Our robotics lab teaches students how a hand grips and how a program controls it.
We need a modular robot hand with three fingers and a thumb, on a turning wrist and an upright forearm, for use on a bench.

1. Quantity: two a year.
2. Payload: 0.3 kg, such as a ball or a can. It must also be held in a pinch between the thumb and one fingertip.
3. Fingers: each is driven separately, and its tip curls through at least 130° from open to closed.
4. Thumb: it swings across the palm by at least 75° and bends by at least 50°, each on its own command.
5. Wrist: it turns through at least 160° with every lead connected.
6. Speed: every motion covers its full travel within 1 s, unloaded.
7. Size and mass: at most 560 mm high with the fingers straight. The foot stays within a 180 mm circle, cables aside; the hand may overhang it. At most 2 kg.
8. Bench: it bolts to our four M5 holes on a 140 mm circle. It must also stand loose while holding its payload.
9. Supply and commands: our supply gives 7.2 V DC and 15 A through an XT60 connector. Commands come from a PC over USB.
10. Operator: one switch cuts power to all motors. The supply voltage can be read on the unit, and people all round the bench can see that it is live.
11. Service: a damaged finger or thumb is exchanged without dismantling the other digits. The whole hand comes off without opening the wrist or forearm.
12. Handedness: a right hand now, with a left hand possible from the same design.
13. Surroundings: indoors, dry, 15 to 30 °C.

## Design

## What a 0.3 kg can asks of the digits

The payload weighs 2.94 N. Held between two rubber pads with an assumed friction of 0.8, it needs 2.94 / (2 × 0.8) = 1.84 N on each pad. That is the force that finger and thumb must hold for a long time. Hobby servos have no lasting rating, so I count on about a third of stall: 0.4 N m for a standard servo of 1.1 N m, and 0.07 N m for a micro servo of 0.18 N m.

## Motors in the palm, not in the forearm

Servos in the forearm would pull the fingers by cords. Half a turn of the wrist moves a cord that lies 30 mm off its axis by 94 mm round the joint, and a finger change means threading and tensioning again. A servo across each knuckle needs no cords, but is 46 mm wide with its horn, and the knuckles stand 51 mm apart. That leaves too little for brackets on both sides.

So each finger is a module with its servo upright in a cradle 34 mm wide and 66 mm deep. The modules fan out by 9°, which makes room for knuckles that are 38 mm wide over their screw heads. Pegs and cable ties hold them to the palm, and more ties hold them to each other.

## Half a turn has to close a finger

The servo gives 180°, and the knuckle linkage needs 18 mm of stroke. The screw's lead is therefore 36 mm. A common screw of 3 mm lead would need six turns. I use four starts on a 12 mm screw, printed in 0.1 mm layers with 0.3 mm play a side.

At 0.4 N m and an assumed efficiency of 0.65, the thrust is 2π × 0.4 / 0.036 × 0.65 = 45 N. The screw's rim carries it on a cone in the horn housing, or under the slider housing when the finger opens. The horn floats 0.6 mm on its spline, so the thrust does not reach the servo.

A 15 mm link turns the proximal segment through a 13 mm lever. In the open hand, where the force is least, the lever's effective arm is 10.4 mm and the pad moves as if on an 88 mm arm: 45 × 10.4 / 88 = 5.3 N. A crossed coupler makes the fingertip follow, so one servo drives both joints: 79° at the knuckle and 71° more at the tip.

The steep thread does not lock, so the servo must hold every grip. I estimate 2 mm of free play in the 18 mm stroke, and no spring takes it up.

The knuckle carries the most, so steel sleeves of 5 mm turn there in drilled 5.1 mm bores. Each is clamped on a brass insert, and no plastic bears the screw's preload. The finger's other pivots are M3 screws.

## A thumb on rubber

A pin hinge would be stiffer. I choose rubber flexures in keyholes, because they need no bearing and give way when the thumb is knocked. The swing flexure is 7 mm thick and 36 mm high, and folds at a 2.2 mm waist. A 34 mm crank and a bowed link swing the thumb through 89°. Holding it fully opposed takes an estimated 0.16 N m of the servo's 0.4.

The price is softness: an opposed thumb gives an estimated 7 mm for each newton sideways, and the pull of its own link leans it by some 13 mm. It suits grips that press square on its pad.

For bending, the rack travels 30.6 mm. A crank on the micro servo would need a 15.3 mm arm, and push with 0.07 / 0.0153 = 4.6 N at mid-travel. A 13-tooth pinion of module 1.5 has a 9.75 mm pitch radius and gives 7.2 N all the way. At the pad, before friction, I estimate 2.8 N at 20° of bend and 1.8 N at 45°.

## A wrist with its motor on the axis

The wrist servo hangs under the lower ring and turns the hand directly. A 10 N knock at a fingertip 300 mm above it makes 3 N m of tilt, which I keep off a 5.9 mm spline. A 6810 bearing, 50 × 65 × 7 mm, takes tilt and weight. On a level bench the servo has only inertia, friction and the harness's stiffness to overcome. For hand and payload, about 1.2 kg at a mean radius of 70 mm, or 0.006 kg m², 0.4 N m gives some 67 rad/s², so full speed comes in about 0.1 s.

With the servo on the axis, the hand's leads must pass outside. They run in spiral wrap from the palm's end plate to a window in the wrist housing. The travel of -135° to 45° is centred on that window. The wrap is 210 mm long between its ties, and the ends of travel take 203 mm.

## Boards, power and the stop

An Uno R3 controller, a 5 V converter for the micro servo and a power board stand on one plate in the forearm. The power board plugs onto the controller, so no wires run between the two. Five servos at 0.9 A and the micro servo at 0.27 A take about 4.8 A, which sets the main fuse at 7.5 A. Each servo also has its own resettable fuse. The micro servo's plugs have a 2 mm pitch, so none fits a 7.2 V socket.

A toggle switch in the supply cuts every drive. A voltmeter sits in the wrist, and LEDs shine through a clear band all round it.

## Prints, rubber and a few machined faces

Two a year pays for no moulds. The rigid parts are printed in PLA, about 1 kg in all. The same volume in aluminium would weigh 2.7 / 1.24 = 2.2 kg, over the limit by itself. Printing asks for 45° undersides, flat beds and bridged screw seats. Where a print is not accurate enough it is machined: the bearing's seat is bored, its spigots are milled, and the knuckle bores are drilled. Pads and flexures are cut from EPDM sheet. The two boards are etched.

## Putting it together and taking it apart

The tube is screwed to the base, and the floor with its boards is pushed in from below. Collar, wrist housing, meter and lower ring follow. The ring goes on as a unit with the wrist servo and its bearing. The servo's screws are the last to be tightened in that unit, once the bearing has centred it; they are out of reach afterwards. Turntable and cone go on top.

Each finger is built complete on its cradle, then tied to the palm. The thumb is built on an adapter, which is pegged to the palm's end, screwed to it from below and tied to the index finger's cradle. With pegs and ties alone, the thumb would come loose whenever the index finger is changed; the two 2.2 mm screws hold it by itself. The hand drops onto a 16 × 20 mm post, and an M8 bolt passes through both. Its five plugs are joined outside and pushed in through the window.

To change a digit, its ties are cut and its plugs are parted. Leads of other digits that cross its cradle are unplugged and drawn aside first. For the thumb, the hand is taken off the wrist, and the adapter's two screws are undone from below.

## Against the brief

- **Quantity:** met; no part needs tooling.
- **Payload:** the fingers have the force, 5.3 N against 1.84 N. The thumb at 20° of bend, as on a can, has it only if friction takes less than 34% of its 2.8 N, which is not shown. Bent to 45° or more, the thumb misses at its lasting rating. Before release it needs a stronger micro servo, which can hold 1.84 N for a long time at up to 60° of bend, friction included, and a larger resettable fuse for that servo. Still to be worked out are the torque that this takes, a servo that gives it on 5 V, and whether its case and spline fit the holder and the pinion. The model has neither this servo nor its fuse. The pinch itself stays open, because the opposed thumb leans by an estimated 13 mm and its pad is only 18 mm wide. The swing flexure must be made stiffer against tilt, or give way to a pin hinge, and the pinch then be tested.
- **Finger curl:** met, 150°.
- **Thumb:** met, 89° of swing and 60° of bend.
- **Wrist:** 180° as laid out, but with only 7 mm of harness to spare at the ends of travel; to be tested.
- **Speed:** met, 180° at 400°/s takes 0.45 s.
- **Height:** met, 500 mm with the fingers open.
- **Foot:** met, a 162 mm circle over the switch's lever; the base is 156 mm.
- **Mass:** met, about 1.6 kg.
- **Bench:** met. Loose, it stands with its payload: even 124 mm off the axis, where a straight finger would end if it lay level, this tips with 2.94 N × (124 - 64) mm = 0.18 N m, against about 15.7 N × 64 mm = 1 N m. But even empty, 15.7 N × 64 mm / 500 mm = 2 N sideways at the fingertips tips it. It should be bolted down for work.
- **Supply, USB, stop, voltage and live light:** met.
- **Service:** met. The adapter's two screws hold the thumb while the index finger is changed. PLA creeps under the release bolt, so the bolt is only hand-tight; its lock nut keeps it in place as a cross pin.
- **Left hand:** to be tested. The palm takes the thumb at either end, and adapter, carrier, swing link, thumb tip and servo holder are printed mirrored. The harness is laid out for the right hand only; its way on the other side, its tie point on the wrist housing and the wrist's travel must be worked out before a left hand is built.
- **Surroundings:** met for a dry room; the housings are not sealed. At 30 °C it is not shown: a servo that holds at its rating turns up to 7.2 V × 0.9 A = 6.5 W into heat, and PLA softens at about 60 °C. The cradles' temperature in a long grip must be worked out, and if it is too high, they need a more heat-resistant plastic or a lower holding current.

design.py (build123d, millimetres) builds the pieces and their assembly, and ends with product, the parts list, where each made piece names the folder of its shop programs. Its other words: bodies: what moves as one, the first standing still; joins: how the copies of a body hold; joints: a tree, each at 0 in the pose drawn; loops: pins that close a linkage; couples: gears, screws, belts and cables; cables: drawn only; order: each copy with the way it comes from, and how far; show: about six seconds of the product at work; bends: pressed aside as the other moves; yearly: how many are made in a year; spec: the ratings, loads, sizes and flows of such a product; drives: what moves each axis; tools: tool points with their payload. Part 1 of 4:

FILE: design.py
"""Modular, ambidextrous four-digit robot hand on a turning wrist, set up as a right hand."""

import math

from build123d import *


# ---------------------------------------------------------------- fits and fasteners
PLAY = 0.3  # a side, between prints that slide
PUSH = 0.15  # a side, between prints that are pushed together
LAYER = 0.2  # seats lie a whole number of layers over the bed
SQUEEZE, KEY_BARB, BARB = 0.04, 0.5, 0.8  # a side, on rubber that is pressed into a print; the barbs outlast the tolerances
M3_CLEAR, M3_PIVOT, M2_CLEAR, M8_CLEAR = 3.4, 3.2, 2.4, 8.5
ST29_CLEAR, ST29_PILOT, ST22_CLEAR, ST22_PILOT = 3.2, 2.3, 2.6, 1.7  # pan-head tapping screws
HEAD_ROOM, M2_HEAD_ROOM, NUT_ROOM, NUT_SLOT = 6.0, 4.6, 5.7, 2.8  # a nut's room: across flats, and high
TIE_T, TIE_W, LUG_TIE_W, TIE_SLOT, TIE_SLOT_W = 1.0, 2.5, 3.6, 1.3, 4.0
QUARTERS, DIAGONALS = (0, 90, 180, 270), (45, 135, 225, 315)

# ---------------------------------------------------------------- servos and horns
# Standard servo face: 40.7 x 19.7 case, open holes of 4.5 on 48.5 x 10, a rib on each tab, 25-tooth spline of 5.9.
SERVO_L, SERVO_W, SERVO_H, SERVO_END = 40.7, 19.7, 37.0, 10.2
SERVO_MID = SERVO_L / 2 - SERVO_END
TAB_Z, TAB_T, TAB_SPAN = 27.0, 2.6, 54.0
TAB_HOLES = [(x, y) for y in (-24.25, 24.25) for x in (-5, 5)]  # about the middle of the case
TAB_HOLE_D, TAB_MOUTH, WASHER_HEAD_D = 4.5, 2.5, 7.0  # a screw that bears on a tab has a washer head
TAB_RIB_W, TAB_RIB_H = 1.4, 2.0
BOSS_TOP, SPLINE_TOP, SPLINE_D, SPLINE_TEETH = 39.5, 43.0, 5.9, 25
HORN_D, HORN_UNDER, HORN_TOP, HORN_SEAT, HORN_CIRCLE = 22.0, 43.5, 46.0, 44.2, 8.6
FLANGE_T = 3.6  # of whatever is screwed to a horn
SPLINE_FLOAT = 0.6  # the horns of wrist and fingers slide on their splines, so that no thrust reaches a servo
# Micro servo face: 22.5 x 12 case, holes 28 apart, 21-tooth spline of 4.8.
MICRO_L, MICRO_W, MICRO_H, MICRO_END = 22.5, 12.0, 22.7, 6.0
MICRO_MID = MICRO_L / 2 - MICRO_END
MICRO_TAB_Z, MICRO_SPAN, MICRO_HOLES = 16.0, 32.3, (-14, 14)
MICRO_BOSS_TOP, MICRO_SPLINE_TOP, MICRO_SPLINE_D, MICRO_TEETH = 26.7, 30.0, 4.8, 21
MICRO_HORN_Z, MICRO_HORN_TOP, MICRO_HORN_L, MICRO_HORN_W, MICRO_HUB_D = 27.0, 31.0, 12.0, 4.0, 7.0

# ---------------------------------------------------------------- base and forearm (heights from the floor)
FOOT_H, FOOT_CIRCLE, FOOT_ANGLES = 3.0, 69.0, [22.5 + 45 * k for k in range(8)]
BASE_R, BASE_TOP, BASE_WALL, BASE_DECK, BASE_BORE_R = 78.0, 40.0, 2.0, 4.0, 39.2
FLOOR_R, FLOOR_T, FLOOR_CIRCLE = 75.7, 2.4, 70.0
# Mounting face: four M5 bolts with washers on a circle of 140. They squeeze the feet until the bosses seat on the bench
MOUNT_CIRCLE, MOUNT_HOLE, MOUNT_POCKET, MOUNT_BOSS, MOUNT_SEAT_Z, FOOT_SQUEEZE = 70.0, 5.5, 10.6, 15.0, 10.0, 0.4
TUBE_Z, TUBE_TOP, TUBE_R, TUBE_BORE_R, TUBE_LIP, TUBE_LIP_R = 38.6, 121.0, 52.3, 49.0, 4.0, 50.4
FLUTES, FLUTE_DEPTH, RIB_CIRCLE, RIB_R = 48, 1.0, 44.7, 4.0
FRAME_R, FRAME_RAIL, TONGUE_ZS, STRIP_ANGLE, PANEL_ANGLES = 54.0, 4.0, (76.0, 66.0), 11, (36, 72)
BADGE_Z, BADGE_TOP, BADGE_W, BADGE_R, BADGE_STRIP_ANGLE, FRAME_SEAM = 44.0, 116.0, 16.0, 57.5, 13, 9
BADGE_STRIP_AT, STRIPS_AT = BADGE_STRIP_ANGLE - FRAME_SEAM, (90, 180 + FRAME_SEAM - STRIP_ANGLE)
BUTTON_ANGLE, BUTTON_Z, USB_Z, PANEL_R, PANEL_T = 59, 88.0, 60.0, 52.5, 4.5
POD_ANGLE, POD_R, POD_W, POD_TOP, POD_WALL, SWITCH_Z = 155, 60.0, 21.0, 72.0, 2.5, 57.0
INLET_ANGLE, INLET_Z, INLET_R, BUSH_D, BUSH_L = 160, 29.0, 67.5, 9.0, 7.0
SUPPLY_D, USB_D, USB_HOLE = 5.6, 3.5, 17.0  # the hole passes a moulded type B plug
FUSE_L, FUSE_H = 28.0, 10.0
RISE_ANGLE, RISE_RUN, BACKING_R, BACKING_ANGLES = 35, 26.0, 46.8, (7, 62)  # on the palm side the flutes run up into the collar

# ---------------------------------------------------------------- boards
PLATE_Y, PLATE_T, PLATE_W, PLATE_TOP, STANDOFF, PILLAR_W = -14.0, 4.5, 68.0, 148.0, 3.5, 6.0
PCB_T = 1.6
UNO_L, UNO_W, UNO_Z, USB_PLUG_END = 68.6, 53.4, 53.0, 28.0
UNO_HOLES = [(14.0, 2.5), (15.3, 50.8), (66.1, 7.6), (66.1, 35.5)]  # Arduino Uno R3 pattern
UNO_SCREWS = [UNO_HOLES[0], *UNO_HOLES[2:]]  # a socket leaves no room for a head at the second hole: the board only rests there
UNO_PITCH, UNO_SOCKET_H, PIN_SPACER = 2.54, 8.5, 2.6
# Arduino Uno R3 shield face: x and y of each row's first pin, and its number of pins
UNO_ROWS = {"power": (27.94, 2.54, 8), "analogue": (50.8, 2.54, 6), "high": (18.8, 50.8, 10), "low": (45.72, 50.8, 8)}
BUCK_L, BUCK_W, BUCK_X, BUCK_Z, BUCK_HOLES = 43.0, 21.0, -12.0, 28.5, [(-14, 8), (14, -8)]
POWER_W, POWER_H, POWER_Z = 70.0, 84.0, 107.0
POWER_HOLES = [(x, y) for x in (-31, 31) for y in (-38, 38)]
# The sockets of all leads that come from above stand over the forearm tube's rim
SERVO_HEADERS = {name: (9 * k - 26, 21) for k, name in enumerate(("micro", "outer", "middle", "index", "thumb", "wrist"))}
METER_HEADER, LIGHT_HEADER, BUTTON_HEADER = ((x, 37.5) for x in (12, 21.5, -21.5))
SUPPLY_TERMINAL, CONVERTER_HEADER = (12, -35.5), (-11, -37)
TERMINAL_PITCH, HEADER_PITCH = 5.08, 2.5
MICRO_PITCH = 2.0  # of every plug on the micro servo's 5 V lead, so that none fits a servo socket on 7.2 V
LIGHT_IN_R, LIGHT_OUT_R, LIGHT_CIRCLE, LIGHT_Z, LIGHT_PLUG_R, LIGHT_PLUG_ANGLE = 40.2, 50.6, 45.4, 193.0, 44.5, 202.5

# ---------------------------------------------------------------- wrist (heights from the floor)
COLLAR_R, COLLAR_TOP, COLLAR_TAB, WAVE_H, WAVE_FOOT, WAVE_CROWN = 53.3, 137.6, 5.0, 4.4, 40.0, 22.0
EAR_R, EAR_W, EAR_CIRCLE, EAR_SEAT, EAR_ROOF = 61.0, 21.0, 56.5, 6.0, 3.0
WINDOW_Z, WINDOW_W, WINDOW_H, WINDOW_BLEND = 163.0, 25.0, 11.0, 0.8
# The harness is tied under a brow over its window, and to the eye of the end plate
WRAP_D, HARNESS_ANGLE, BROW_R, BROW_H, BROW_CORE, BROW_TIE_R = 7.5, 315, 58.0, 4.0, 2.0, 54.5
METER_Z, METER_Y, METER_SCREW_X, METER_LEAD_X = 168.5, -53.3, 23.5, -8.5
METER_PCB, METER_FACE, METER_DEPTH = (33.0, 14.0), (23.0, 14.0), 9.0
BEZEL_W, BEZEL_H, BEZEL_EAR_T = 40.0, 23.0, 2.4
RING_Z, RING_TOP, RING_FLOOR, RIM_R, RING_CIRCLE = 181.0, 194.0, 4.0, 57.5, 44.5
LUG_R, LUG_FACE, LUG_ROOT, LUG_GROOVE_R, LUG_GROOVE_W, LUG_SLOT_R = 66.0, 22.0, 30.0, 64.5, 6.0, 58.8
LUG_BLEND, CHEEK_BLEND = 3.0, 1.4
BAND_R, BAND_WALL, BAND_TOP, BAND_EAR_TOP, BAND_TIE_Z = 54.5, 2.0, 214.4, 200.0, 196.4
WRIST_SERVO_Z = RING_Z - TAB_Z - TAB_T
BEARING_IN_R, BEARING_OUT_R, BEARING_W, SEAT_FIT = 25.0, 32.5, 7.0, 0.01  # ball bearing 6810
BEARING_Z = WRIST_SERVO_Z + HORN_TOP + FLANGE_T
SEAT_R, SEAT_SHOULDER_R, HUB_SHOULDER_R, RETAINER_T, RETAINER_CIRCLE = 39.5, 30.5, 27.0, 2.4, 36.0
COUPLER_SPIGOT, HUB_CIRCLE, HUB_SEAT_Z, DOWEL_CIRCLE = 4.2, 18.5, 211.4, 48.0
COUPLER_SHOULDER, TABLE_RIB_Z, TABLE_WEB_Z = FLANGE_T - SPLINE_FLOAT, 211.4, 213.6
SEAT_TOP, HUB_END_Z = BEARING_Z + BEARING_W - LAYER, BEARING_Z + COUPLER_SPIGOT + 0.4
TABLE_Z, CONE_Z, CONE_RIM, CONE_LUG, CONE_TIE, CONE_TOP = 215.0, 217.0, 9.5, 19.4, 15.4, 38.0
CONE_HOLLOW = [(54, 0), (54, 5), (12, 37), (0, 37), (0, 0)]  # r, and z over its rim
NECK_Z, NECK_R, PALM_Z = 261.0, 21.5, 292.0
POST_X, POST_Y, POST_H, BOLT_Z, BOLT_FLAT = 16.0, 20.0, 28.0, 277.0, 24.5
TRAP_FLATS, TRAP_L = 13.3, 9.6  # room in the post for the release bolt's lock nut, ISO 7040 M8
NECK_FLARE, NECK_FLARE_W = 4.0, 20.0
NECK_SCREWS = [(x, y) for x in (-13, 13) for y in (-12.5, 12.5)]
WRIST_POSE, CONNECTOR_L, PLUG_L = -3, 34.0, 13.0

# ---------------------------------------------------------------- palm (heights from its underside)
PALM_T, PALM_D, SPLAY, FAN_R = 10.0, 66.0, 9, 220.0  # the three modules fan out from one point
PEG_D, PEG_H, PEG_Y, NECK_SEAT = 5.0, 3.0, 12.0, 5.0
END_PEG_D, END_PEG_X, END_PEG_Y = 4.0, 45.0, 21.0  # at both ends, so the thumb changes sides
# The first two hold the thumb's adapter from below; their tips end under the index finger's cradle
END_SCREWS, END_SCREW_Z = [(x, y) for x in (-46, 46) for y in (-28, 28)], -3.0
END_PLATE_T, END_PLATE_TOP, LEAD_WINDOW_YS, LEAD_WINDOW_TOP = 3.0, 48.0, (-22.0, 2.0), 44.5
TIE_EYE_Y, TIE_EYE_Z, TIE_EYE_H, TIE_EYE_CORE = 3.0, 16.0, 6.0, 3.0

# ---------------------------------------------------------------- finger module (heights from the cradle's underside)
CRADLE_W, CRADLE_H, CRADLE_FLOOR, CRADLE_RIB, CRADLE_SHOULDER = 34.0, 42.4, 4.0, 4.5, 35.0
WALL_IN, WALL_OUT, NECK_W, TIE_ZS, LOCK_Z, LOCK_BOSS = 27.2, 29.5, 22.0, (9.5, 24.0), 39.3, 0.8
SEAM_TIE_RISE = 0.3
SERVO_Z, SHELF_SEAT = 6.0, 29.0
AXIS_Y = -SERVO_MID
DRUM_W, DRUM_CORNER, DRUM_Z, DRUM_TOP, DRUM_BORE = 33.6, 5.3, 47.6, 60.0, 22.8
THRUST_R, THRUST_FLOAT = 13.5, 0.1  # the drive screw's rim, and its room over its seat
TAB_ROOT, SEAM_DEPTH = 17.0, 0.3
TAB_SCREW_Y, TAB_W, TAB_H, NOSE_Y, NOSE_SCREW_Y, NOSE_NUT_Z, NOSE_SEAT_Z = -29.6, 10.0, 2.4, 16.0, 11.0, 52.6, 69.4
DOWELS, DOWEL_SEAT = [(-12.6, 1.2), (12.6, 1.2)], 2.2  # the seat prints small, and grips its dowel
GUIDE_W, GUIDE_CORNER, SLEEVE_Z, SLEEVE_TOP, GUIDE_TOP = 30.0, 4.4, 64.4, 82.4, 91.0
LEAD, STARTS, SCREW_CORE_R, LOBE_CIRCLE, LOBE_R, SCREW_TOP = 36.0, 4, 4.2, 4.1, 1.9, 92.0
SCREW_Z, SCREW_FLANGE = SERVO_Z + HORN_TOP + SPLINE_FLOAT, FLANGE_T - SPLINE_FLOAT
SLIDER_W, SLIDER_CORNER, SLIDER_Z, SLIDER_L, NUT_L, SLIDER_ROOM = 18.0, 3.5, 60.1, 52.0, 16.0, 35.0
FIN_R, FIN_W, FIN_Z, FIN_FLAT = 12.0, 4.0, 1.0, 3.5  # two fins on the slider take the screw's torque
CAP_W, CAP_CORNER, CAP_Z, CAP_TOP, CAP_SCREW_Z = 23.0, 4.8, 93.8, 115.5, 109.0
BLOCK_BACK, BLOCK_FRONT, BLOCK_TOP, BLOCK_BLEND = 21.0, 36.0, 76.0, 2.0
CHEEK_SLOT_AT, CHEEK_SLOT = (24.5, 73.0), (6.0, 2.6, 4.0)  # y and z; twice its depth, its width and its height
LINK_T, TIP_W, PROXIMAL_W, EAR_OUT, INNER_CHEEK = 4.0, 13.0, 22.8, 5.8, 6.0
SLOT = LINK_T / 2 + PLAY
KNUCKLE, ANCHOR = (29.0, 106.0), (37.5, 98.5)  # y, z of the proximal segment's pivot and the coupler's
PROXIMAL_L, PROXIMAL_POSE, TIP_POSE = 48.0, 17, 51  # angles from upright toward the palm
LEVER_R, LEVER_ANGLE, HEEL_R, HEEL_ANGLE = 13.0, -118, 12.0, -161
DRIVE_LINK_L, DRIVE_EYE, DRIVE_PIN_Y, COUPLER_KNEE = 15.0, 3.1, 13.0, (12.5, -5.5)
CROSS_SCREW, HEAD_SEAT, NUT_SEAT = (33.5, 1.5), 8.4, 7.2
# Each knuckle pin clamps a steel sleeve on a brass insert that is set flush in its proximal half, so that no plastic bears the
# preload; the sleeve turns in the bracket, and holds the pin's head clear of it
JOURNAL_D, JOURNAL_L, PIVOT_PLAY, INSERT_D, INSERT_L = 5.0, 6.0, 0.1, 4.0, 8.0
PROXIMAL_OUTLINE = [(0, 6), (5, 4), (10, 4), (15, 8), (33, 8), (40, 6.5), (48, 7), (48, -7), (41, -5), (30, -8), (14, -11),
                    (-4.8, -16.3), (-6, -8)]
FORK_ROOM = [(40.5, 12), (40.5, 3), (38, -2), (33.5, -6), (31, -12), (60, -12), (60, 12)]
FINGER_PAD_ROOT, FINGER_PAD_W, FINGER_PAD_TOP, FINGER_PAD_FLAT, FINGER_PAD_SLOPE = [(16.5, 5), (31.5, 5), (30, 8),
                                                                                    (18, 8)], 18.0, 12.0, 4.0, 30
SIDE_PAD, SIDE_PAD_T = [(15, 8), (30, 8), (30, -7.5), (15, -10)], 1.5
TIP_L, TIP_BACK, TIP_HUB_R, HEEL_EYE_R, TIP_PAD_AT, TIP_PAD_ANGLE = 45.0, -8.6, 6.5, 4.7, (11.0, 5.2), -15
HEEL_SUNK, HEEL_NUT = 0.8, 2.6  # head and nut lie under the faces that pass the proximal segment
PAD_L, PAD_T, PAD_RIBS, PAD_PITCH, PAD_RIB_H, TIP_PAD_W = 34.0, 3.2, 8, 3.4, 1.2, 12.0

# ---------------------------------------------------------------- thumb (heights from the palm's underside)
ADAPTER_X, ADAPTER_FOOT, ADAPTER_TOP, BEAM_TOP, SHELF_T = -59.0, -9.0, 40.0, 11.0, 6.0
THUMB_Y, THUMB_T = 66.0, 18.0
KEY_D, KEY_SPAN, BEND_WEB = 9.5, 31.0, 3.0  # the dog-bone section of both flexures
# The swing flexure is thick against the thumb's tilt, and folds at a short waist: 0.16 N m at its servo when opposed
SWING_WEB, WAIST_T, WAIST_L = 7.0, 2.2, 4.0
# The swing flexure is two cuts of one sheet, bonded face to face
POST_KEY_X, POST_W, SWING_Z, SWING_H = -41.0, 14.5, 17.0, 2 * THUMB_T
CRANK_AXIS, THUMB_SERVO_Z = (ADAPTER_X - PLAY - SERVO_W / 2, SERVO_MID), 56.0
CRANK_R, CRANK_POSE, CRANK_T, CRANK_HUB = 34.0, 263, 12.5, 25.0
SWING_LINK_Z, SWING_LINK_T, SWING_LINK_W, SWING_LINK_BOW = 1.5, 5.0, 9.5, 9.5
SWING_PIN, ARM_Z, ARM_TOP = (-108.0, 49.0), 11.5, 24.0
BEND_KEY, BEND_ANGLE = (-80.0, 60.0), 143
CARRIER_OUTLINE = [(-73, 11.5), (-65, 19), (-65, 64), (-72, 72), (-80, 72), (-85, 69), (-84.7, 65.4), (-86.5, 63), (-89, 64),
                   (-90, 62), (-90, 42), (-106, 42), (-106, 27), (-90, 27), (-90, 11.5)]
CARRIER_CORNERS, CARRIER_BLEND, CARRIER_EDGE, THUMB_EDGE = [(-73, 11.5), (-72, 72), (-80, 72)], 6.0, 1.5, 0.6
THUMB_OUTLINE = [(-39.5, 66.8), (-41, 66.8), (-43, 63), (-42.5, 42), (-38, 25.5), (-25, 10), (-22, 0), (-22.5, -7), (-21, -16.5),
                 (-3, -11.5), (5.5, -11), (6.5, -8), (4.5, -5.2),
                 (6.3, -2.8), (9.5, -2), (12, 0), (12, 4.5),
                 (8, 9)]  # about its keyhole, from one end of the pad's seat to the other
THUMB_PAD_AT, THUMB_PAD_ANGLE, EYE_R, LIP_BLEND = (-22.7, 30.7), 114, 6.5, 2.5
ROCK_PIN, RACK_ANGLE, RACK_OFFSET, RACK_EYE, PINION_X = (-106.0, 34.5), -32, 14.0, -38.0, 1.0
MODULE, PINION_TEETH, FACE_W, BACKLASH = 1.5, 13, 6.0, 0.3  # the smallest pinion that bends the thumb fully in half a turn
PITCH_R = MODULE * PINION_TEETH / 2
RACK_Z, RACK_PITCH_Z, RACK_BASE_W, RACK_L, RACK_ADDENDUM = 2.3, 8.1, 9.5, 70.0, 1.1
GUIDE_FROM, GUIDE_TO, HOLDER_W, HOLDER_H, HOLDER_LUG_H = -22.0, 13.0, 14.0, 5.6, 6.2
MICRO_BASE = RACK_OFFSET + MICRO_SPLINE_TOP

# ---------------------------------------------------------------- travel of the servos
WRIST_RANGE = [-135, 45]  # half a turn, centred on the window where the harness enters
# These give 79 degrees at the knuckle, 71 more at the tip, 89 of swing and 60 of bend
SCREW_RANGE, CRANK_RANGE, PINION_RANGE = [-25, 155], [0, 138], [-35, 145]

# ---------------------------------------------------------------- helpers
UP = (Align.CENTER, Align.CENTER, Align.MIN)
X, Y, Z = Vector(1, 0, 0), Vector(0, 1, 0), Vector(0, 0, 1)


def sin(degrees):
    return math.sin(math.radians(degrees))


def cos(degrees):
    return math.cos(math.radians(degrees))


def polar(r, angle, at=(0, 0)):
    return at[0] + r * cos(angle), at[1] + r * sin(angle)


def leaning(r, angle, at):
    """y, z of the point r away from `at`, leaning from upright toward the palm."""
    return polar(r, 90 - angle, at)


def lean(a, b):
    return math.degrees(math.atan2(b[0] - a[0], b[1] - a[1]))


def facing(at, out, x=None):
    """A place whose z points along `out`."""
    return Plane(origin=at, z_dir=out, x_dir=x).location


def radial(angle):
    """The upright plane through the wrist's axis: x outward, y up."""
    return Plane(origin=(0, 0, 0), x_dir=(*polar(1, angle), 0), z_dir=(*polar(1, angle - 90), 0))


def panel(angle, r, z):
    """The plane that touches a round wall from outside: y up, z outward."""
    return Plane(origin=(*polar(r, angle), z), x_dir=(*polar(1, angle + 90), 0), z_dir=(*polar(1, angle), 0))


def module(side):
    """Where a finger module stands on the palm: -1 beside the thumb, 0 in the middle, 1 outside."""
    return Pos(0, 0, PALM_T - FAN_R) * Rot(0, SPLAY * side, 0) * Pos(0, 0, FAN_R)


def swung(at, angle):
    """A flat link's place in its module: x along the link, y toward the palm, z along its pivot."""
    return facing((0, *at), -X, (0, sin(angle), cos(angle)))


def outline(points):
    return upward_face(Wire.make_polygon([(x, y, 0) for x, y in points]))


def upward_face(wire):
    face = Face(wire)
    return face if face.normal_at().Z > 0 else -face


def octagon(width, corner, y=0.0):
    with BuildSketch() as s:
        with Locations((0, y)):
            Rectangle(width, width)
        chamfer(s.vertices(), corner)
    return s.sketch


def lobe(a, ra, b, rb):
    """Two circles and the band that touches both."""
    way = math.degrees(math.atan2(b[1] - a[1], b[0] - a[0]))
    turn = math.degrees(math.acos((ra - rb) / math.dist(a, b)))
    with BuildSketch() as s:
        add(outline([polar(ra, way - turn, a), polar(rb, way - turn, b), polar(rb, way + turn, b), polar(ra, way + turn, a)]))
        for at, r in ((a, ra), (b, rb)):
            with Locations(at):
                Circle(r)
    return s.sketch


def wedge(a0, a1, r=90.0):
    return outline([(0, 0), *(polar(r, a0 + (a1 - a0) * k / 4) for k in range(5))])


def spline_section(d, teeth):
    return outline([polar(d / 2 - 0.25 * (k % 2), k * 180 / teeth) for k in range(2 * teeth)])


def slab(sketch, z0, z1, plane=Plane.XY, mode=Mode.ADD):
    """Extrudes a sketch between two heights over a plane."""
    extrude(plane.offset(z0) * sketch, z1 - z0, dir=plane.z_dir, mode=mode)


def turned(points, mode=Mode.ADD):
    """Revolves an outline of (r, z) about Z."""
    revolve(Plane.XZ * outline(points), Axis.Z, mode=mode)


def block(xs, ys, zs, mode=Mode.ADD):
    with Locations((sum(xs) / 2, sum(ys) / 2, sum(zs) / 2)):
        Box(*(abs(b - a) for a, b in (xs, ys, zs)), mode=mode)


def boss(at, along, d, height, mode=Mode.ADD):
    with Locations(facing(at, along)):
        Cylinder(d / 2, height, align=UP, mode=mode)


def hole(at, along, d, depth):
    boss(at, along, d, depth, Mode.SUBTRACT)


def hexagon(flats):
    return outline([polar(flats / 2 / cos(30), a) for a in range(0, 360, 60)])


def nut_pocket(place, depth):
    slab(hexagon(NUT_ROOM), 0, depth, Plane(place), Mode.SUBTRACT)


def nut_slot(place, height, length):
    """A nut slides in along x, and stops in the slot's end on the place's axis."""
    end = [polar(NUT_ROOM / 2 / cos(30), a) for a in (120, 180, 240)]
    slab(outline([*end, (length, -NUT_ROOM / 2), (length, NUT_ROOM / 2)]), 0, height, Plane(place), Mode.SUBTRACT)


def bridges(place, d, span):
    """A slot along x, then a square, each a layer deep: a seat that faces the bed then prints round its hole without support."""
    with Locations(place):
        Box(span, d, LAYER, align=UP, mode=Mode.SUBTRACT)
        Box(d, d, 2 * LAYER, align=UP, mode=Mode.SUBTRACT)


def peg_holes(a, b, along, d, depth):
    """For a pair of pegs or dowels: a round hole, and one that is drawn out toward it."""
    span, d = Vector(b) - Vector(a), d + 2 * PUSH
    hole(a, along, d, depth)
    with BuildSketch() as far:
        SlotOverall(d + 0.8, d)
    slab(far.sketch, 0, depth, Plane(origin=b, x_dir=span, z_dir=along), Mode.SUBTRACT)


def peg(place, d, height):
    with Locations(place):
        Cylinder(d / 2, height - 0.6, align=UP)
    with Locations(place * Pos(0, 0, height - 0.6)):
        Cone(d / 2, d / 2 - 0.6, 0.6, align=UP)


def tab_ribs(place, room=0.0, mode=Mode.ADD):
    """The ribs on a standard servo's two tabs, or their slots in its seat. The place lies midway between the tabs, on their output side."""
    root, end, half = SERVO_L / 2, TAB_SPAN / 2 + room, TAB_RIB_W / 2 + room
    for s in (-1, 1):
        side = outline([(s * root, -TAB_T), (s * end, -TAB_T), (s * end, room), (s * root, TAB_RIB_H + room)])
        slab(side, -half, half, Plane(place * Plane.YZ.location), mode)


# ---------------------------------------------------------------- places that follow from the sizes
TIP_PIVOT = leaning(PROXIMAL_L, PROXIMAL_POSE, KNUCKLE)
LEVER_PIN = leaning(LEVER_R, PROXIMAL_POSE + LEVER_ANGLE, KNUCKLE)
HEEL_PIN = leaning(HEEL_R, TIP_POSE + HEEL_ANGLE, TIP_PIVOT)
DRIVE_PIN = (DRIVE_PIN_Y, LEVER_PIN[1] - math.sqrt(DRIVE_LINK_L**2 - (LEVER_PIN[0] - DRIVE_PIN_Y) ** 2))
FIN_LOW = FIN_Z + FIN_R - SLIDER_W / 2
LEVER, HEEL = polar(LEVER_R, LEVER_ANGLE), polar(HEEL_R, HEEL_ANGLE)
DOWEL_ANGLES = DIAGONALS[::2]
CONE_DOWELS = [(*polar(DOWEL_CIRCLE, a), CONE_Z) for a in DOWEL_ANGLES]
BROW_Z = WINDOW_Z + WINDOW_H / 2
HORN_SCREWS = [polar(HORN_CIRCLE, a) for a in DIAGONALS]
CRANK_PIN = polar(CRANK_R, CRANK_POSE, CRANK_AXIS)
CRANK_TOP = THUMB_SERVO_Z - HORN_TOP
THUMB_KEY = polar(KEY_SPAN, BEND_ANGLE, BEND_KEY)
THUMB_BACK, THUMB_FRONT = THUMB_Y - THUMB_T / 2, THUMB_Y + THUMB_T / 2
RACK_PIN = polar(RACK_OFFSET, RACK_ANGLE + 90, polar(RACK_EYE, RACK_ANGLE, ROCK_PIN))
THUMB_EYE = (RACK_PIN[0] - THUMB_KEY[0], RACK_PIN[1] - THUMB_KEY[1])
PINION_Z = RACK_PITCH_Z + PITCH_R
UNO_PLANE = Plane(origin=(-UNO_W / 2, PLATE_Y + STANDOFF, UNO_Z), x_dir=Z, z_dir=Y)
POWER_Y = PLATE_Y + STANDOFF + PCB_T + UNO_SOCKET_H + PIN_SPACER
POWER_PLANE = Plane(origin=(0, POWER_Y, POWER_Z), x_dir=-X, z_dir=Y)
BUCK_PLANE = Plane(origin=(BUCK_X, PLATE_Y + STANDOFF, BUCK_Z), x_dir=Z, z_dir=Y)
STANDOFFS = [plane.location * Pos(*at) for plane, holes in ((UNO_PLANE, UNO_HOLES), (BUCK_PLANE, BUCK_HOLES)) for at in holes]
BOARD_SCREWS = [plane.location * Pos(*at)
                for plane, holes in ((UNO_PLANE, UNO_SCREWS), (BUCK_PLANE, BUCK_HOLES), (POWER_PLANE, POWER_HOLES)) for at in holes]
MOUNTS = [polar(MOUNT_CIRCLE, a) for a in DIAGONALS]
BUTTON_PANEL, USB_PANEL = panel(BUTTON_ANGLE, PANEL_R, BUTTON_Z), panel(BUTTON_ANGLE, PANEL_R, USB_Z)
SWITCH_PANEL, INLET_PANEL = panel(POD_ANGLE, POD_R, SWITCH_Z), panel(INLET_ANGLE, INLET_R, INLET_Z)


# ================================================================ base and forearm
def tube_foot(room):
    """The forearm tube's section with its four screw ribs, grown by `room`."""
    r, depth = RIB_R + room, TUBE_BORE_R - RIB_CIRCLE + 0.5
    with BuildSketch() as s:
        Circle(TUBE_R + room)
        Circle(TUBE_BORE_R - room, mode=Mode.SUBTRACT)
        with PolarLocations(RIB_CIRCLE, len(QUARTERS)):
            Circle(r)
            add(outline([(0, -r), (depth, -r - 1), (depth, r + 1), (0, r)]))
    return s.sketch


def make_base():
    skirt, under = FOOT_H + 4, BASE_TOP - BASE_DECK
    with BuildPart() as p:
        turned([(BASE_R, FOOT_H), (BASE_R, skirt), (FRAME_R + PLAY, BASE_TOP), (BASE_BORE_R, BASE_TOP), (BASE_BORE_R, under),
                (FRAME_R + 0.6, under), (BASE_R - BASE_WALL, skirt - 0.6), (BASE_R - BASE_WALL, FOOT_H)])
        for a in QUARTERS:  # bosses for the floor
            slab(outline([(FLOOR_CIRCLE - 4, FOOT_H + FLOOR_T), (BASE_R - 1, FOOT_H + FLOOR_T), (FLOOR_CIRCLE - 4, 22)]), -4, 4,
                 radial(a))
            hole((*polar(FLOOR_CIRCLE, a), FOOT_H), Z, ST29_PILOT, 10.5)
        with BuildPart():  # mounting bosses, each with a rib up to the deck
            for a, at in zip(DIAGONALS, MOUNTS):
                boss((*at, FOOT_SQUEEZE), Z, MOUNT_BOSS, under)
                slab(outline([(MOUNT_CIRCLE - MOUNT_BOSS / 2 + 1, MOUNT_SEAT_Z), (MOUNT_CIRCLE, under), (RIB_CIRCLE, under)]), -1.5,
                     1.5, radial(a))
            turned([(0, 0), (BASE_R, 0), (BASE_R, skirt - 1), (FRAME_R + PLAY, BASE_TOP - 1), (0, BASE_TOP - 1)], Mode.INTERSECT)
        for a, at in zip(DIAGONALS, MOUNTS):
            hole((*at, 0), Z, MOUNT_HOLE, MOUNT_SEAT_Z)
            slab(lobe(at, MOUNT_POCKET / 2, polar(BASE_R, a), MOUNT_POCKET / 2), MOUNT_SEAT_Z, under, mode=Mode.SUBTRACT)
            bridges(Rot(0, 0, a) * facing((MOUNT_CIRCLE, 0, MOUNT_SEAT_Z), -Z, Y), MOUNT_HOLE, MOUNT_POCKET)
        slab(outline([(INLET_R - 5, INLET_Z - 7), (INLET_R, INLET_Z - 7), (INLET_R, INLET_Z + 7), (INLET_R - 4, BASE_TOP),
                      (FRAME_R + PLAY, BASE_TOP), (FRAME_R + PLAY, under), (INLET_R - 5, under - 8)]),
             -7, 7, radial(INLET_ANGLE))
        hole(INLET_PANEL.origin, -INLET_PANEL.z_dir, BUSH_D, PANEL_T)
        # room for the barb
        hole(INLET_PANEL.offset(-PANEL_T).origin, -INLET_PANEL.z_dir, BUSH_D + 2 * (BARB + PLAY), 10.5)
        slab(tube_foot(PUSH), TUBE_Z, BASE_TOP, mode=Mode.SUBTRACT)  # seats and clocks the tube
        for a in QUARTERS:
            hole((*polar(RIB_CIRCLE, a), under), Z, ST29_CLEAR, BASE_DECK)
            bridges(Rot(0, 0, a) * facing((RIB_CIRCLE, 0, TUBE_Z), -Z, Y), ST29_CLEAR, 2 * RIB_R + 1)
    return p.part


def make_floor():
    """Closes the base and carries the three boards up into the forearm.."""
    with BuildPart() as p:
        boss((0, 0, FOOT_H), Z, 2 * FLOOR_R, FLOOR_T)
        for a, at in zip(DIAGONALS, MOUNTS):
            room = MOUNT_BOSS / 2 + 2 * PLAY
            slab(lobe(at, room, polar(BASE_R, a), room), FOOT_H, FOOT_H + FLOOR_T, mode=Mode.SUBTRACT)
        block((-PLATE_W / 2, PLATE_W / 2), (PLATE_Y - PLATE_T, PLATE_Y), (FOOT_H, PLATE_TOP))
        for x in (-PLATE_W / 2, PLATE_W / 2 - 2):
            slab(outline([(PLATE_Y - 16, FOOT_H), (PLATE_Y + 16, FOOT_H), (PLATE_Y, 45), (PLATE_Y - PLATE_T, 35)]), x, x + 2,
                 Plane.YZ)
        slab(outline([(-14, 72), (14, 72), (14, 100), (0, 114), (-14, 100)]), -PLATE_Y, PLATE_T - PLATE_Y, Plane.XZ, Mode.SUBTRACT)
        for x, y in POWER_HOLES:  # pillars for the power board, either side of the controller
            low, high = POWER_Z + y - PILLAR_W / 2, POWER_Z + y + PILLAR_W / 2
            slab(outline([(PLATE_Y, low - POWER_Y + PLATE_Y), (POWER_Y, low), (POWER_Y, high), (PLATE_Y, high)]), x - PILLAR_W / 2,
                 x + PILLAR_W / 2, Plane.YZ)
        for place in STANDOFFS:
            with Locations(place * Pos(0, 0, -STANDOFF)):
                Cone(2.5 + STANDOFF, 2.5, STANDOFF, align=UP)
        for place in BOARD_SCREWS:
            with Locations(place * Rot(180, 0, 0)):
                Cylinder(ST29_PILOT / 2, 10, align=UP, mode=Mode.SUBTRACT)
        for a in QUARTERS:
            hole((*polar(FLOOR_CIRCLE, a), FOOT_H), Z, ST29_CLEAR, FLOOR_T)
        for x in range(-24, 25, 8):  # air for the converter
            block((x - 1.5, x + 1.5), (10, 34), (FOOT_H, FOOT_H + FLOOR_T), Mode.SUBTRACT)
    return p.part


def rises(room):
    """Bounds the two horns of the tube, beside the collar's palm-side ear."""
    ear, top, half = EAR_W / 2 + PLAY - room, COLLAR_TOP - PLAY + room, RISE_RUN / 2
    side = [(-RISE_RUN, TUBE_TOP), (half + 2 * room, TUBE_TOP), (room / 2 - half, top), (-RISE_RUN, top)]
    with BuildPart() as p:
        for s in (-1, 1):
            slab(outline([(s * u, z) for u, z in side]), 35, EAR_R, panel(90 + s * RISE_ANGLE, 0, 0))
        block((-ear, ear), (0, BASE_R), (TUBE_TOP, COLLAR_TOP), Mode.SUBTRACT)
    return p.part


def make_forearm_tube():
    with BuildSketch() as fluted:
        add(tube_foot(0))
        with PolarLocations(TUBE_R, FLUTES, start_angle=180 / FLUTES):
            add(outline([(0, -1.5), (0, 1.5), (-FLUTE_DEPTH, 0.5), (-FLUTE_DEPTH, -0.5)]), mode=Mode.SUBTRACT)
    with BuildPart() as p:
        slab(fluted.sketch, TUBE_TOP, COLLAR_TOP)
        add(rises(0), mode=Mode.INTERSECT)
        slab(fluted.sketch, TUBE_Z, TUBE_TOP)
        with BuildSketch(Plane.XY.offset(TUBE_TOP)):  # the lip locates and clocks the collar
            Circle(TUBE_LIP_R)
            Circle(TUBE_BORE_R, mode=Mode.SUBTRACT)
            with PolarLocations(TUBE_BORE_R, 4):
                Rectangle(8, 2 * (RIB_R + PLAY), mode=Mode.SUBTRACT)
            add(wedge(89 - BACKING_ANGLES[1], 91 + BACKING_ANGLES[1]), mode=Mode.SUBTRACT)
        extrude(amount=TUBE_LIP)
        turned([(TUBE_LIP_R, TUBE_TOP + TUBE_LIP - 0.7), (TUBE_LIP_R, TUBE_TOP + TUBE_LIP),
                (TUBE_LIP_R - 0.4, TUBE_TOP + TUBE_LIP)], Mode.SUBTRACT)
        low, back = BASE_TOP + PLAY, TUBE_BORE_R - 1.2
        slab(outline([(back, low + 2), (TUBE_BORE_R, low), (TUBE_R - 1, low), (POD_R, low + POD_R - TUBE_R + 1),
                      (POD_R, POD_TOP - 3), (POD_R - 4, POD_TOP), (back, POD_TOP)]),
             -POD_W / 2, POD_W / 2, radial(POD_ANGLE))
        for s in (-1, 1):  # the pod's two edges are broken
            slab(outline([(-20, BASE_TOP), (20, BASE_TOP), (20, POD_TOP), (-20, POD_TOP)]), 0, 5,
                 panel(POD_ANGLE + s * (180 - POD_ANGLE), POD_R - 2.5, 0), Mode.SUBTRACT)
        slab(outline([(-7, -8.8), (7, -8.8), (7, 8.8), (4, 11.8), (-4, 11.8), (-7, 8.8)]), -15, -POD_WALL, SWITCH_PANEL,
             Mode.SUBTRACT)
        hole(SWITCH_PANEL.origin, -SWITCH_PANEL.z_dir, 10.3, POD_WALL)
        for plane, seat, bore in ((BUTTON_PANEL, 11, 16.3), (USB_PANEL, 11, USB_HOLE)):
            slab(outline([polar(seat / cos(30), a + 30) for a in range(0, 360, 60)]), -PANEL_T, 0, plane)
            hole(plane.origin, -plane.z_dir, bore, PANEL_T + 1)
        for a in QUARTERS:
            hole((*polar(RIB_CIRCLE, a), TUBE_Z), Z, ST29_PILOT, 9)
            hole((*polar(RIB_CIRCLE, a), TUBE_TOP), -Z, ST29_PILOT, 9)
    return p.part


def frame_blank(first, last):
    with BuildSketch() as s:
        Circle(FRAME_R)
        Circle(TUBE_R + 0.05, mode=Mode.SUBTRACT)
        add(wedge(first + 0.1, last - 0.1), mode=Mode.INTERSECT)
    return s.sketch


def make_back_frame():
    near, far = PANEL_ANGLES
    half = FRAME_R * sin((far - near) / 2) + 0.5
    with BuildPart() as p:
        slab(frame_blank(180 + FRAME_SEAM, 360 - FRAME_SEAM), BASE_TOP, TUBE_TOP)
        for s in (-1, 1):
            slab(wedge(270 + s * STRIP_ANGLE, 270 + s * near), BASE_TOP, TUBE_TOP - FRAME_RAIL, mode=Mode.SUBTRACT)
            with BuildPart(mode=Mode.SUBTRACT):  # under the slanted end of each tongue
                slab(outline([(-s * half, BASE_TOP), (s * half, BASE_TOP), (s * half, TONGUE_ZS[1]), (-s * half, TONGUE_ZS[0])]), 0,
                     10, panel(270 + s * (near + far) / 2, 45, 0))
                slab(wedge(270, 270 + s * far), BASE_TOP, TUBE_TOP, mode=Mode.INTERSECT)
    return p.part


def make_strip():
    with BuildPart() as p:
        slab(frame_blank(-STRIP_ANGLE, STRIP_ANGLE), BASE_TOP, TUBE_TOP)
    return p.part


def make_badge_strip():
    root = TUBE_R + 0.5
    rise = BADGE_R - root
    with BuildPart() as p:
        slab(frame_blank(-BADGE_STRIP_ANGLE, BADGE_STRIP_ANGLE), BASE_TOP, TUBE_TOP)
        side = outline([(root, BADGE_Z), (BADGE_R, BADGE_Z + rise), (BADGE_R, BADGE_TOP - rise), (root, BADGE_TOP)])
        slab(side, -BADGE_W / 2, BADGE_W / 2, radial(0))
    return p.part


# ================================================================ wrist
def wave(room):
    """The scallop where collar and wrist housing meet, about the collar's top."""
    foot, crown = WAVE_FOOT / 2 + room, WAVE_CROWN / 2 + room
    return outline([(-foot, 0), (foot, 0), (crown, WAVE_H + room), (-crown, WAVE_H + room)])


def make_collar():
    with BuildPart() as p:
        for a in DIAGONALS:
            slab(wave(0), 0, COLLAR_R - 40, panel(a, 41, COLLAR_TOP))
        boss((0, 0, TUBE_TOP), Z, 2 * COLLAR_R, COLLAR_TOP - TUBE_TOP)
        boss((0, 0, TUBE_TOP), Z, 2 * COLLAR_R, 30, Mode.INTERSECT)
        for a in QUARTERS:
            slab(outline([(TUBE_LIP_R, TUBE_TOP), (COLLAR_R + 0.3, TUBE_TOP), (COLLAR_R + 0.3, COLLAR_TOP - 12),
                          (EAR_R, COLLAR_TOP - 4), (EAR_R, COLLAR_TOP), (TUBE_LIP_R, COLLAR_TOP)]),
                 -EAR_W / 2, EAR_W / 2, radial(a))
        hole((0, 0, TUBE_TOP), Z, 2 * (TUBE_LIP_R + PUSH), 30)
        with BuildSketch() as backing:  # closes the ring behind the tube's horns
            add(wedge(*(90 + a for a in BACKING_ANGLES)))
            mirror(about=Plane.YZ)
            Circle(TUBE_R, mode=Mode.INTERSECT)
            Circle(BACKING_R, mode=Mode.SUBTRACT)
        extrude(Plane.XY.offset(TUBE_TOP) * backing.sketch, COLLAR_TOP - TUBE_TOP, dir=Z)
        with BuildPart(mode=Mode.SUBTRACT):
            add(rises(PLAY))
            hole((0, 0, TUBE_TOP), Z, 2 * (TUBE_BORE_R - PUSH), 30)
        for a in QUARTERS:
            boss((*polar(RIB_CIRCLE, a), TUBE_TOP), Z, 2 * RIB_R, COLLAR_TAB)
            slab(outline([(RIB_CIRCLE, TUBE_TOP), (TUBE_R, TUBE_TOP), (TUBE_R, TUBE_TOP + COLLAR_TAB),
                          (RIB_CIRCLE, TUBE_TOP + COLLAR_TAB)]), -RIB_R, RIB_R, radial(a))
            hole((*polar(RIB_CIRCLE, a), TUBE_TOP), Z, ST29_CLEAR, COLLAR_TAB)
            nut_slot(Rot(0, 0, a) * Pos(EAR_CIRCLE, 0, COLLAR_TOP - EAR_ROOF - NUT_SLOT), NUT_SLOT, EAR_R - EAR_CIRCLE)
            hole((*polar(EAR_CIRCLE, a), COLLAR_TOP), -Z, M3_CLEAR, 12)
            bridges(Rot(0, 0, a) * facing((EAR_CIRCLE, 0, COLLAR_TOP - EAR_ROOF), Z, Y), M3_CLEAR, NUT_ROOM)
    return p.part


def make_wrist_housing():
    step, waist = WINDOW_Z - WINDOW_H / 2 - 1.5, RING_Z - 5
    with BuildPart() as p:
        turned([(TUBE_LIP_R, COLLAR_TOP), (COLLAR_R, COLLAR_TOP), (COLLAR_R, step - 1.5), (51.8, step), (51.8, waist - 6),
                (49.8, waist), (49.8, RING_Z),
                (47.2, RING_Z), (47.2, waist - 1), (49, waist - 6), (49, step - 2), (TUBE_LIP_R, step - 4)])
        for a in DIAGONALS:
            slab(wave(PUSH), 0, COLLAR_R - 40, panel(a, 41, COLLAR_TOP), Mode.SUBTRACT)
        for a in QUARTERS:  # the ribs follow the waist, but for the one behind the meter
            head = [(-METER_Y, RING_Z)] if a == 270 else [(-METER_Y, waist - 10), (50, waist), (50, RING_Z)]
            slab(outline([(TUBE_LIP_R, COLLAR_TOP), (EAR_R, COLLAR_TOP), (EAR_R, COLLAR_TOP + 4), (-METER_Y, COLLAR_TOP + 14),
                          *head, (47.5, RING_Z), (49.2, step)]),
                 -EAR_W / 2, EAR_W / 2, radial(a))
            slab(lobe(polar(RING_CIRCLE, a), 3.5, polar(48, a), 4.5), RING_Z - 10, RING_Z)
            hole((*polar(RING_CIRCLE, a), RING_Z), -Z, ST29_PILOT, 10)
            hole((*polar(EAR_CIRCLE, a), COLLAR_TOP), Z, M3_CLEAR, EAR_SEAT)
            seat = COLLAR_TOP + EAR_SEAT
            hole((*polar(EAR_CIRCLE, a), seat), Z, HEAD_ROOM + 0.2, 10)
            bridges(Rot(0, 0, a) * facing((EAR_CIRCLE, 0, seat), -Z, Y), M3_CLEAR, HEAD_ROOM)
        for a in DIAGONALS:
            w, h = WINDOW_W / 2, WINDOW_H / 2
            slab(outline([(-w, h), (-w, 2), (-3.5, -h), (3.5, -h), (w, 2), (w, h)]), 0, 15, panel(a, 41, WINDOW_Z), Mode.SUBTRACT)
        window = panel(HARNESS_ANGLE, 50, WINDOW_Z)  # the plugs are drawn over its edges
        fillet([e for e in p.edges() if (e.center() - window.origin).length < WINDOW_W / 2 + 1 and e.center().Z < BROW_Z + 0.1
                and e.center().Z > step + 1 and abs(e.tangent_at(0.5).dot(window.z_dir)) < 0.9], WINDOW_BLEND)
        with BuildSketch() as brow:
            add(outline([(49, BROW_Z), (BROW_R, BROW_Z), (BROW_R, BROW_Z + BROW_H), (BROW_R + BROW_Z + BROW_H - RING_Z, RING_Z),
                         (49, RING_Z)]))
            fillet(brow.vertices().group_by(Axis.Y)[0], 1.5)
        slab(brow.sketch, -WRAP_D / 2, WRAP_D / 2, radial(HARNESS_ANGLE))
        with Locations(Rot(0, 0, HARNESS_ANGLE) * Pos(BROW_TIE_R, 0, BROW_Z + BROW_CORE)):
            Box(TIE_SLOT_W, WRAP_D, TIE_SLOT, align=UP, mode=Mode.SUBTRACT)
        for x in (-METER_SCREW_X, METER_SCREW_X):
            slab(outline([(-44.5, METER_Z - 3.5), (METER_Y, METER_Z - 3.5), (METER_Y, METER_Z + 3.5), (-44.5, RING_Z),
                          (-43, RING_Z)]), x - 3.5, x + 3.5, Plane.YZ)
            hole((x, METER_Y, METER_Z), Y, ST29_PILOT, 13)
    return p.part


def make_meter_bezel():
    """Its back lies on the wrist housing, and shuts the meter in."""
    board, face, side = METER_PCB[0] / 2 + PUSH, METER_FACE[0] / 2 + PUSH, METER_FACE[1] / 2 + PUSH
    half = [(board, 0), (board, PCB_T + PUSH), (face, PCB_T + PUSH + board - face), (face, METER_DEPTH + 1)]
    with BuildPart() as p:
        with BuildSketch():
            RectangleRounded(BEZEL_W, BEZEL_H, 4)
        extrude(amount=METER_DEPTH + 0.4)
        chamfer(p.faces().sort_by(Axis.Z)[-1].edges(), 1.2)
        with BuildSketch():
            SlotCenterToCenter(2 * METER_SCREW_X, 7.5)
            with GridLocations(2 * METER_SCREW_X, 0, 2, 1):
                Circle(ST29_CLEAR / 2, mode=Mode.SUBTRACT)
        extrude(amount=BEZEL_EAR_T)
        slab(outline(half + [(-x, z) for x, z in reversed(half)]), -side, side, Plane.XZ, Mode.SUBTRACT)
        block((METER_LEAD_X - 2, METER_LEAD_X + 2), (-BEZEL_H / 2, 0), (0, 3), Mode.SUBTRACT)  # way out for the lead
    return p.part


def lugs(root=50.0):
    with BuildSketch() as s:
        for a in QUARTERS:
            add(Rot(0, 0, a) * outline([(root, -LUG_ROOT / 2), (RIM_R + 1, -LUG_ROOT / 2), (LUG_R - 1, -LUG_FACE / 2),
                                        (LUG_R, 2 - LUG_FACE / 2),
                                        (LUG_R, LUG_FACE / 2 - 2), (LUG_R - 1, LUG_FACE / 2), (RIM_R + 1, LUG_ROOT / 2),
                                        (root, LUG_ROOT / 2)]))
        fillet([v for v in s.vertices() if math.hypot(v.X, v.Y) > RIM_R], LUG_BLEND)
        with PolarLocations(LUG_R, len(QUARTERS)):  # the tie's groove parts each lug into two rounded cheeks
            Rectangle(2 * (LUG_R - LUG_GROOVE_R), LUG_GROOVE_W, mode=Mode.SUBTRACT)
        fillet([v for v in s.vertices() if abs(math.hypot(v.X, v.Y) - math.hypot(LUG_R, LUG_GROOVE_W / 2)) < 0.01], CHEEK_BLEND)
    return s.sketch

def lug_tie_ways(low, high):
    """Cuts the way of a cable tie round the core of each lug, between the two heights where the tie turns."""
    for a in QUARTERS:
        inner = LUG_SLOT_R - TIE_SLOT
        slab(outline([(inner, low - 10), (LUG_R + 1, low - 10), (LUG_R + 1, high + 10),
                      (inner, high + 10)]) - outline([(LUG_SLOT_R, low), (LUG_GROOVE_R, low), (LUG_GROOVE_R, high),
                                                      (LUG_SLOT_R, high)]),
             -LUG_GROOVE_W / 2, LUG_GROOVE_W / 2, radial(a), Mode.SUBTRACT)


def make_lower_ring():
    """Carries the wrist servo, the bearing's seat and the light board."""
    floor, lip = RING_Z + RING_FLOOR, BAND_R - BAND_WALL - PUSH
    with BuildPart() as p:
        slab(lugs(52), RING_Z, RING_TOP)
        turned([(0, RING_Z), (52, RING_Z), (RIM_R, RING_Z + 5.5), (RIM_R, RING_TOP), (lip, RING_TOP), (lip, RING_TOP + 2),
                (lip - 0.4, RING_TOP + 2.4), (51, RING_TOP + 2.4), (51, floor), (0, floor)])
        seat, top = BEARING_OUT_R + SEAT_FIT, SEAT_TOP
        turned([(33.5, floor), (SEAT_R, floor), (SEAT_R, top), (seat + 0.5, top), (seat, top - 0.5), (seat, BEARING_Z),
                (SEAT_SHOULDER_R, BEARING_Z), (SEAT_SHOULDER_R, BEARING_Z - 3), (33.5, BEARING_Z - 6)])
        for x, y in TAB_HOLES:
            boss((x, y + SERVO_MID, floor), Z, 6.6, 5)
            hole((x, y + SERVO_MID, RING_Z), Z, ST29_PILOT, 9)
        block((-SERVO_W / 2 - PLAY, SERVO_W / 2 + PLAY), (-SERVO_END - PLAY, SERVO_L - SERVO_END + PLAY), (RING_Z, floor + 5),
              Mode.SUBTRACT)
        tab_ribs(Pos(0, SERVO_MID, RING_Z), PLAY, Mode.SUBTRACT)
        for a in DIAGONALS:
            boss((*polar(LIGHT_CIRCLE, a), floor), Z, 6.4, LIGHT_Z - floor)
            hole((*polar(LIGHT_CIRCLE, a), LIGHT_Z), -Z, ST29_PILOT, 9.5)
            hole((*polar(RETAINER_CIRCLE, a), top), -Z, ST29_PILOT, 9)
        for a in QUARTERS:
            hole((*polar(RING_CIRCLE, a), RING_Z), Z, ST29_CLEAR, RING_FLOOR)
        slab(outline([(SEAT_R + 1, RING_Z), (48.5, RING_Z), (48.5, floor), (SEAT_R + 1, floor)]), -5, 5, radial(LIGHT_PLUG_ANGLE),
             Mode.SUBTRACT)
        lug_tie_ways(RING_Z + 1.2, RING_TOP)
    return p.part


def make_bearing_retainer():
    with BuildPart() as p:
        with BuildSketch():
            Circle(SEAT_R)
            Circle(SEAT_SHOULDER_R, mode=Mode.SUBTRACT)
            with PolarLocations(RETAINER_CIRCLE, 4, start_angle=DIAGONALS[0]):
                Circle(ST29_CLEAR / 2, mode=Mode.SUBTRACT)
        extrude(amount=RETAINER_T)
    return p.part


def make_light_band():
    bore = BAND_R - BAND_WALL
    with BuildPart() as p:
        slab(lugs(53), RING_TOP, BAND_EAR_TOP)
        turned([(bore + 0.4, RING_TOP), (RIM_R, RING_TOP), (RIM_R, RING_TOP + 2), (BAND_R, BAND_EAR_TOP), (BAND_R, BAND_TOP),
                (bore, BAND_TOP), (bore, RING_TOP + 0.4)])
        lug_tie_ways(RING_TOP, BAND_TIE_Z)
    return p.part


def horn_holes(counterbore=0.0):
    """The pattern of a horn in a flange that lies on z = 0, with room for the horn's own screw."""
    hole((0, 0, 0), Z, HEAD_ROOM, 1.2)
    for at in HORN_SCREWS:
        hole((*at, 0), Z, M2_CLEAR, FLANGE_T)
        if counterbore:
            hole((*at, FLANGE_T), Z, M2_HEAD_ROOM, counterbore)


def make_wrist_coupler():
    """From the horn into the bearing's lower half.."""
    top, spigot = COUPLER_SHOULDER + COUPLER_SPIGOT, BEARING_IN_R - SEAT_FIT
    with BuildPart() as p:
        turned([(0, 0), (HUB_SHOULDER_R, 0), (HUB_SHOULDER_R, COUPLER_SHOULDER), (spigot, COUPLER_SHOULDER), (spigot, top - 0.5),
                (spigot - 0.5, top), (13, top), (13, FLANGE_T), (0, FLANGE_T)])
        horn_holes()
        for a in QUARTERS:
            hole((*polar(HUB_CIRCLE, a), 0), Z, ST29_PILOT, top)
    return p.part


def make_turntable():
    top, spigot, low, rim = BEARING_Z + BEARING_W, BEARING_IN_R - SEAT_FIT, HUB_END_Z, BAND_R - BAND_WALL - 0.8
    with BuildPart() as p:
        slab(lugs(), TABLE_Z, CONE_Z)
        turned([(13, low), (spigot - 0.5, low), (spigot, low + 0.5), (spigot, top), (HUB_SHOULDER_R, top),
                (HUB_SHOULDER_R, TABLE_RIB_Z), (rim - 2, TABLE_RIB_Z), (rim, TABLE_RIB_Z + 2), (rim, TABLE_Z),
                (RIM_R, TABLE_Z), (RIM_R, CONE_Z), (13, CONE_Z)])
        inner, outer = RETAINER_CIRCLE - 3.5, RETAINER_CIRCLE + 3.5
        # passes the retainer's screws
        turned([(inner, TABLE_RIB_Z), (outer, TABLE_RIB_Z), (outer, TABLE_WEB_Z), (inner, TABLE_WEB_Z)], Mode.SUBTRACT)
        for a in QUARTERS:
            hole((*polar(HUB_CIRCLE, a), low), Z, ST29_CLEAR, 10)
            hole((*polar(HUB_CIRCLE, a), HUB_SEAT_Z), Z, HEAD_ROOM, 10)
            bridges(facing((*polar(HUB_CIRCLE, a), HUB_SEAT_Z), -Z, X), ST29_CLEAR, HEAD_ROOM)
        for at in CONE_DOWELS:
            hole(at, -Z, 3 + 2 * PUSH, 2.8)
        lug_tie_ways(TABLE_Z, CONE_Z)
    return p.part


def make_wrist_cone():
    with BuildPart() as p:
        slab(lugs(40), CONE_Z, CONE_Z + CONE_LUG)
        turned([(LUG_R + 2, CONE_Z + CONE_LUG - 4.5), (LUG_R + 2, CONE_Z + CONE_LUG), (LUG_R - 2.5, CONE_Z + CONE_LUG)],
               Mode.SUBTRACT)
        turned([(0, CONE_Z), (RIM_R, CONE_Z), (RIM_R, CONE_Z + CONE_RIM), (NECK_R + 0.5, CONE_Z + CONE_TOP), (NECK_R, NECK_Z),
                (0, NECK_Z)])
        turned([(r, CONE_Z + z) for r, z in CONE_HOLLOW], Mode.SUBTRACT)
        for a in DOWEL_ANGLES:
            slab(lobe(polar(DOWEL_CIRCLE, a), 4, polar(RIM_R - 4.5, a), 4), CONE_Z, CONE_Z + CONE_RIM)
            boss((*polar(DOWEL_CIRCLE, a), CONE_Z), Z, 8, CONE_RIM + 3.5)
        with BuildSketch(Plane.XY.offset(NECK_Z)):  # the post keys the hand to the wrist
            RectangleRounded(POST_X, POST_Y, 2)
        extrude(amount=POST_H)
        chamfer(p.faces().sort_by(Axis.Z)[-1].edges(), 1)
        hole((-POST_X / 2, 0, BOLT_Z), X, M8_CLEAR, POST_X)
        # the nut drops into the post, so that the release bolt clamps the post against the neck's wall
        bed, mouth = [polar(TRAP_FLATS / 2 / cos(30), a) for a in (210, 270, 330)], NECK_Z + POST_H - BOLT_Z
        slab(outline([*bed, (TRAP_FLATS / 2, mouth), (-TRAP_FLATS / 2, mouth)]), -TRAP_L / 2, TRAP_L / 2, panel(0, 0, BOLT_Z),
             Mode.SUBTRACT)
        peg_holes(*CONE_DOWELS, Z, 3, 5.6)
        lug_tie_ways(CONE_Z, CONE_Z + CONE_TIE)
    return p.part


def make_neck():
    with BuildPart() as p:
        boss((0, 0, NECK_Z), Z, 2 * NECK_R, PALM_Z - NECK_Z)
        for a in QUARTERS[::2]:
            slab(outline([(NECK_R - 3, NECK_Z + 3), (NECK_R + NECK_FLARE, PALM_Z), (NECK_R - 3, PALM_Z)]), -NECK_FLARE_W / 2,
                 NECK_FLARE_W / 2, radial(a))
        for at in NECK_SCREWS:
            hole((*at, PALM_Z), -Z, ST29_PILOT, 10)
        with BuildSketch(Plane.XY.offset(NECK_Z)):
            RectangleRounded(POST_X + 2 * PUSH, POST_Y + 2 * PUSH, 2)
        extrude(amount=PALM_Z - NECK_Z, mode=Mode.SUBTRACT)
        with Locations(facing((NECK_FLARE - BOLT_FLAT, 0, BOLT_Z), -X)):  # seat of the release bolt's head
            Cone(5.8 + NECK_FLARE, 5.8, NECK_FLARE, align=UP)
        boss((NECK_FLARE - BOLT_FLAT, 0, BOLT_Z), X, 2 * (5.8 + NECK_FLARE), 2)
        hole((-BOLT_FLAT, 0, BOLT_Z), X, M8_CLEAR, 2 * BOLT_FLAT)
    return p.part


# ================================================================ palm
def module_corner(side, x, z):
    """x and z in the palm of a point of that module."""
    at = (module(side) * Pos(x, 0, z)).position
    return at.X, at.Z


PALM_END = CRADLE_W / 2 / cos(SPLAY) + (FAN_R - PALM_T) * sin(SPLAY) / cos(SPLAY)


def tie_slot(place, size):
    """A slot just outside each cradle wall; size: along x and along z of the place."""
    for s in (-1, 1):
        with Locations(place * Pos(0, s * (WALL_OUT + TIE_SLOT / 2), 0)):
            Box(size[0], TIE_SLOT, size[1], mode=Mode.SUBTRACT)
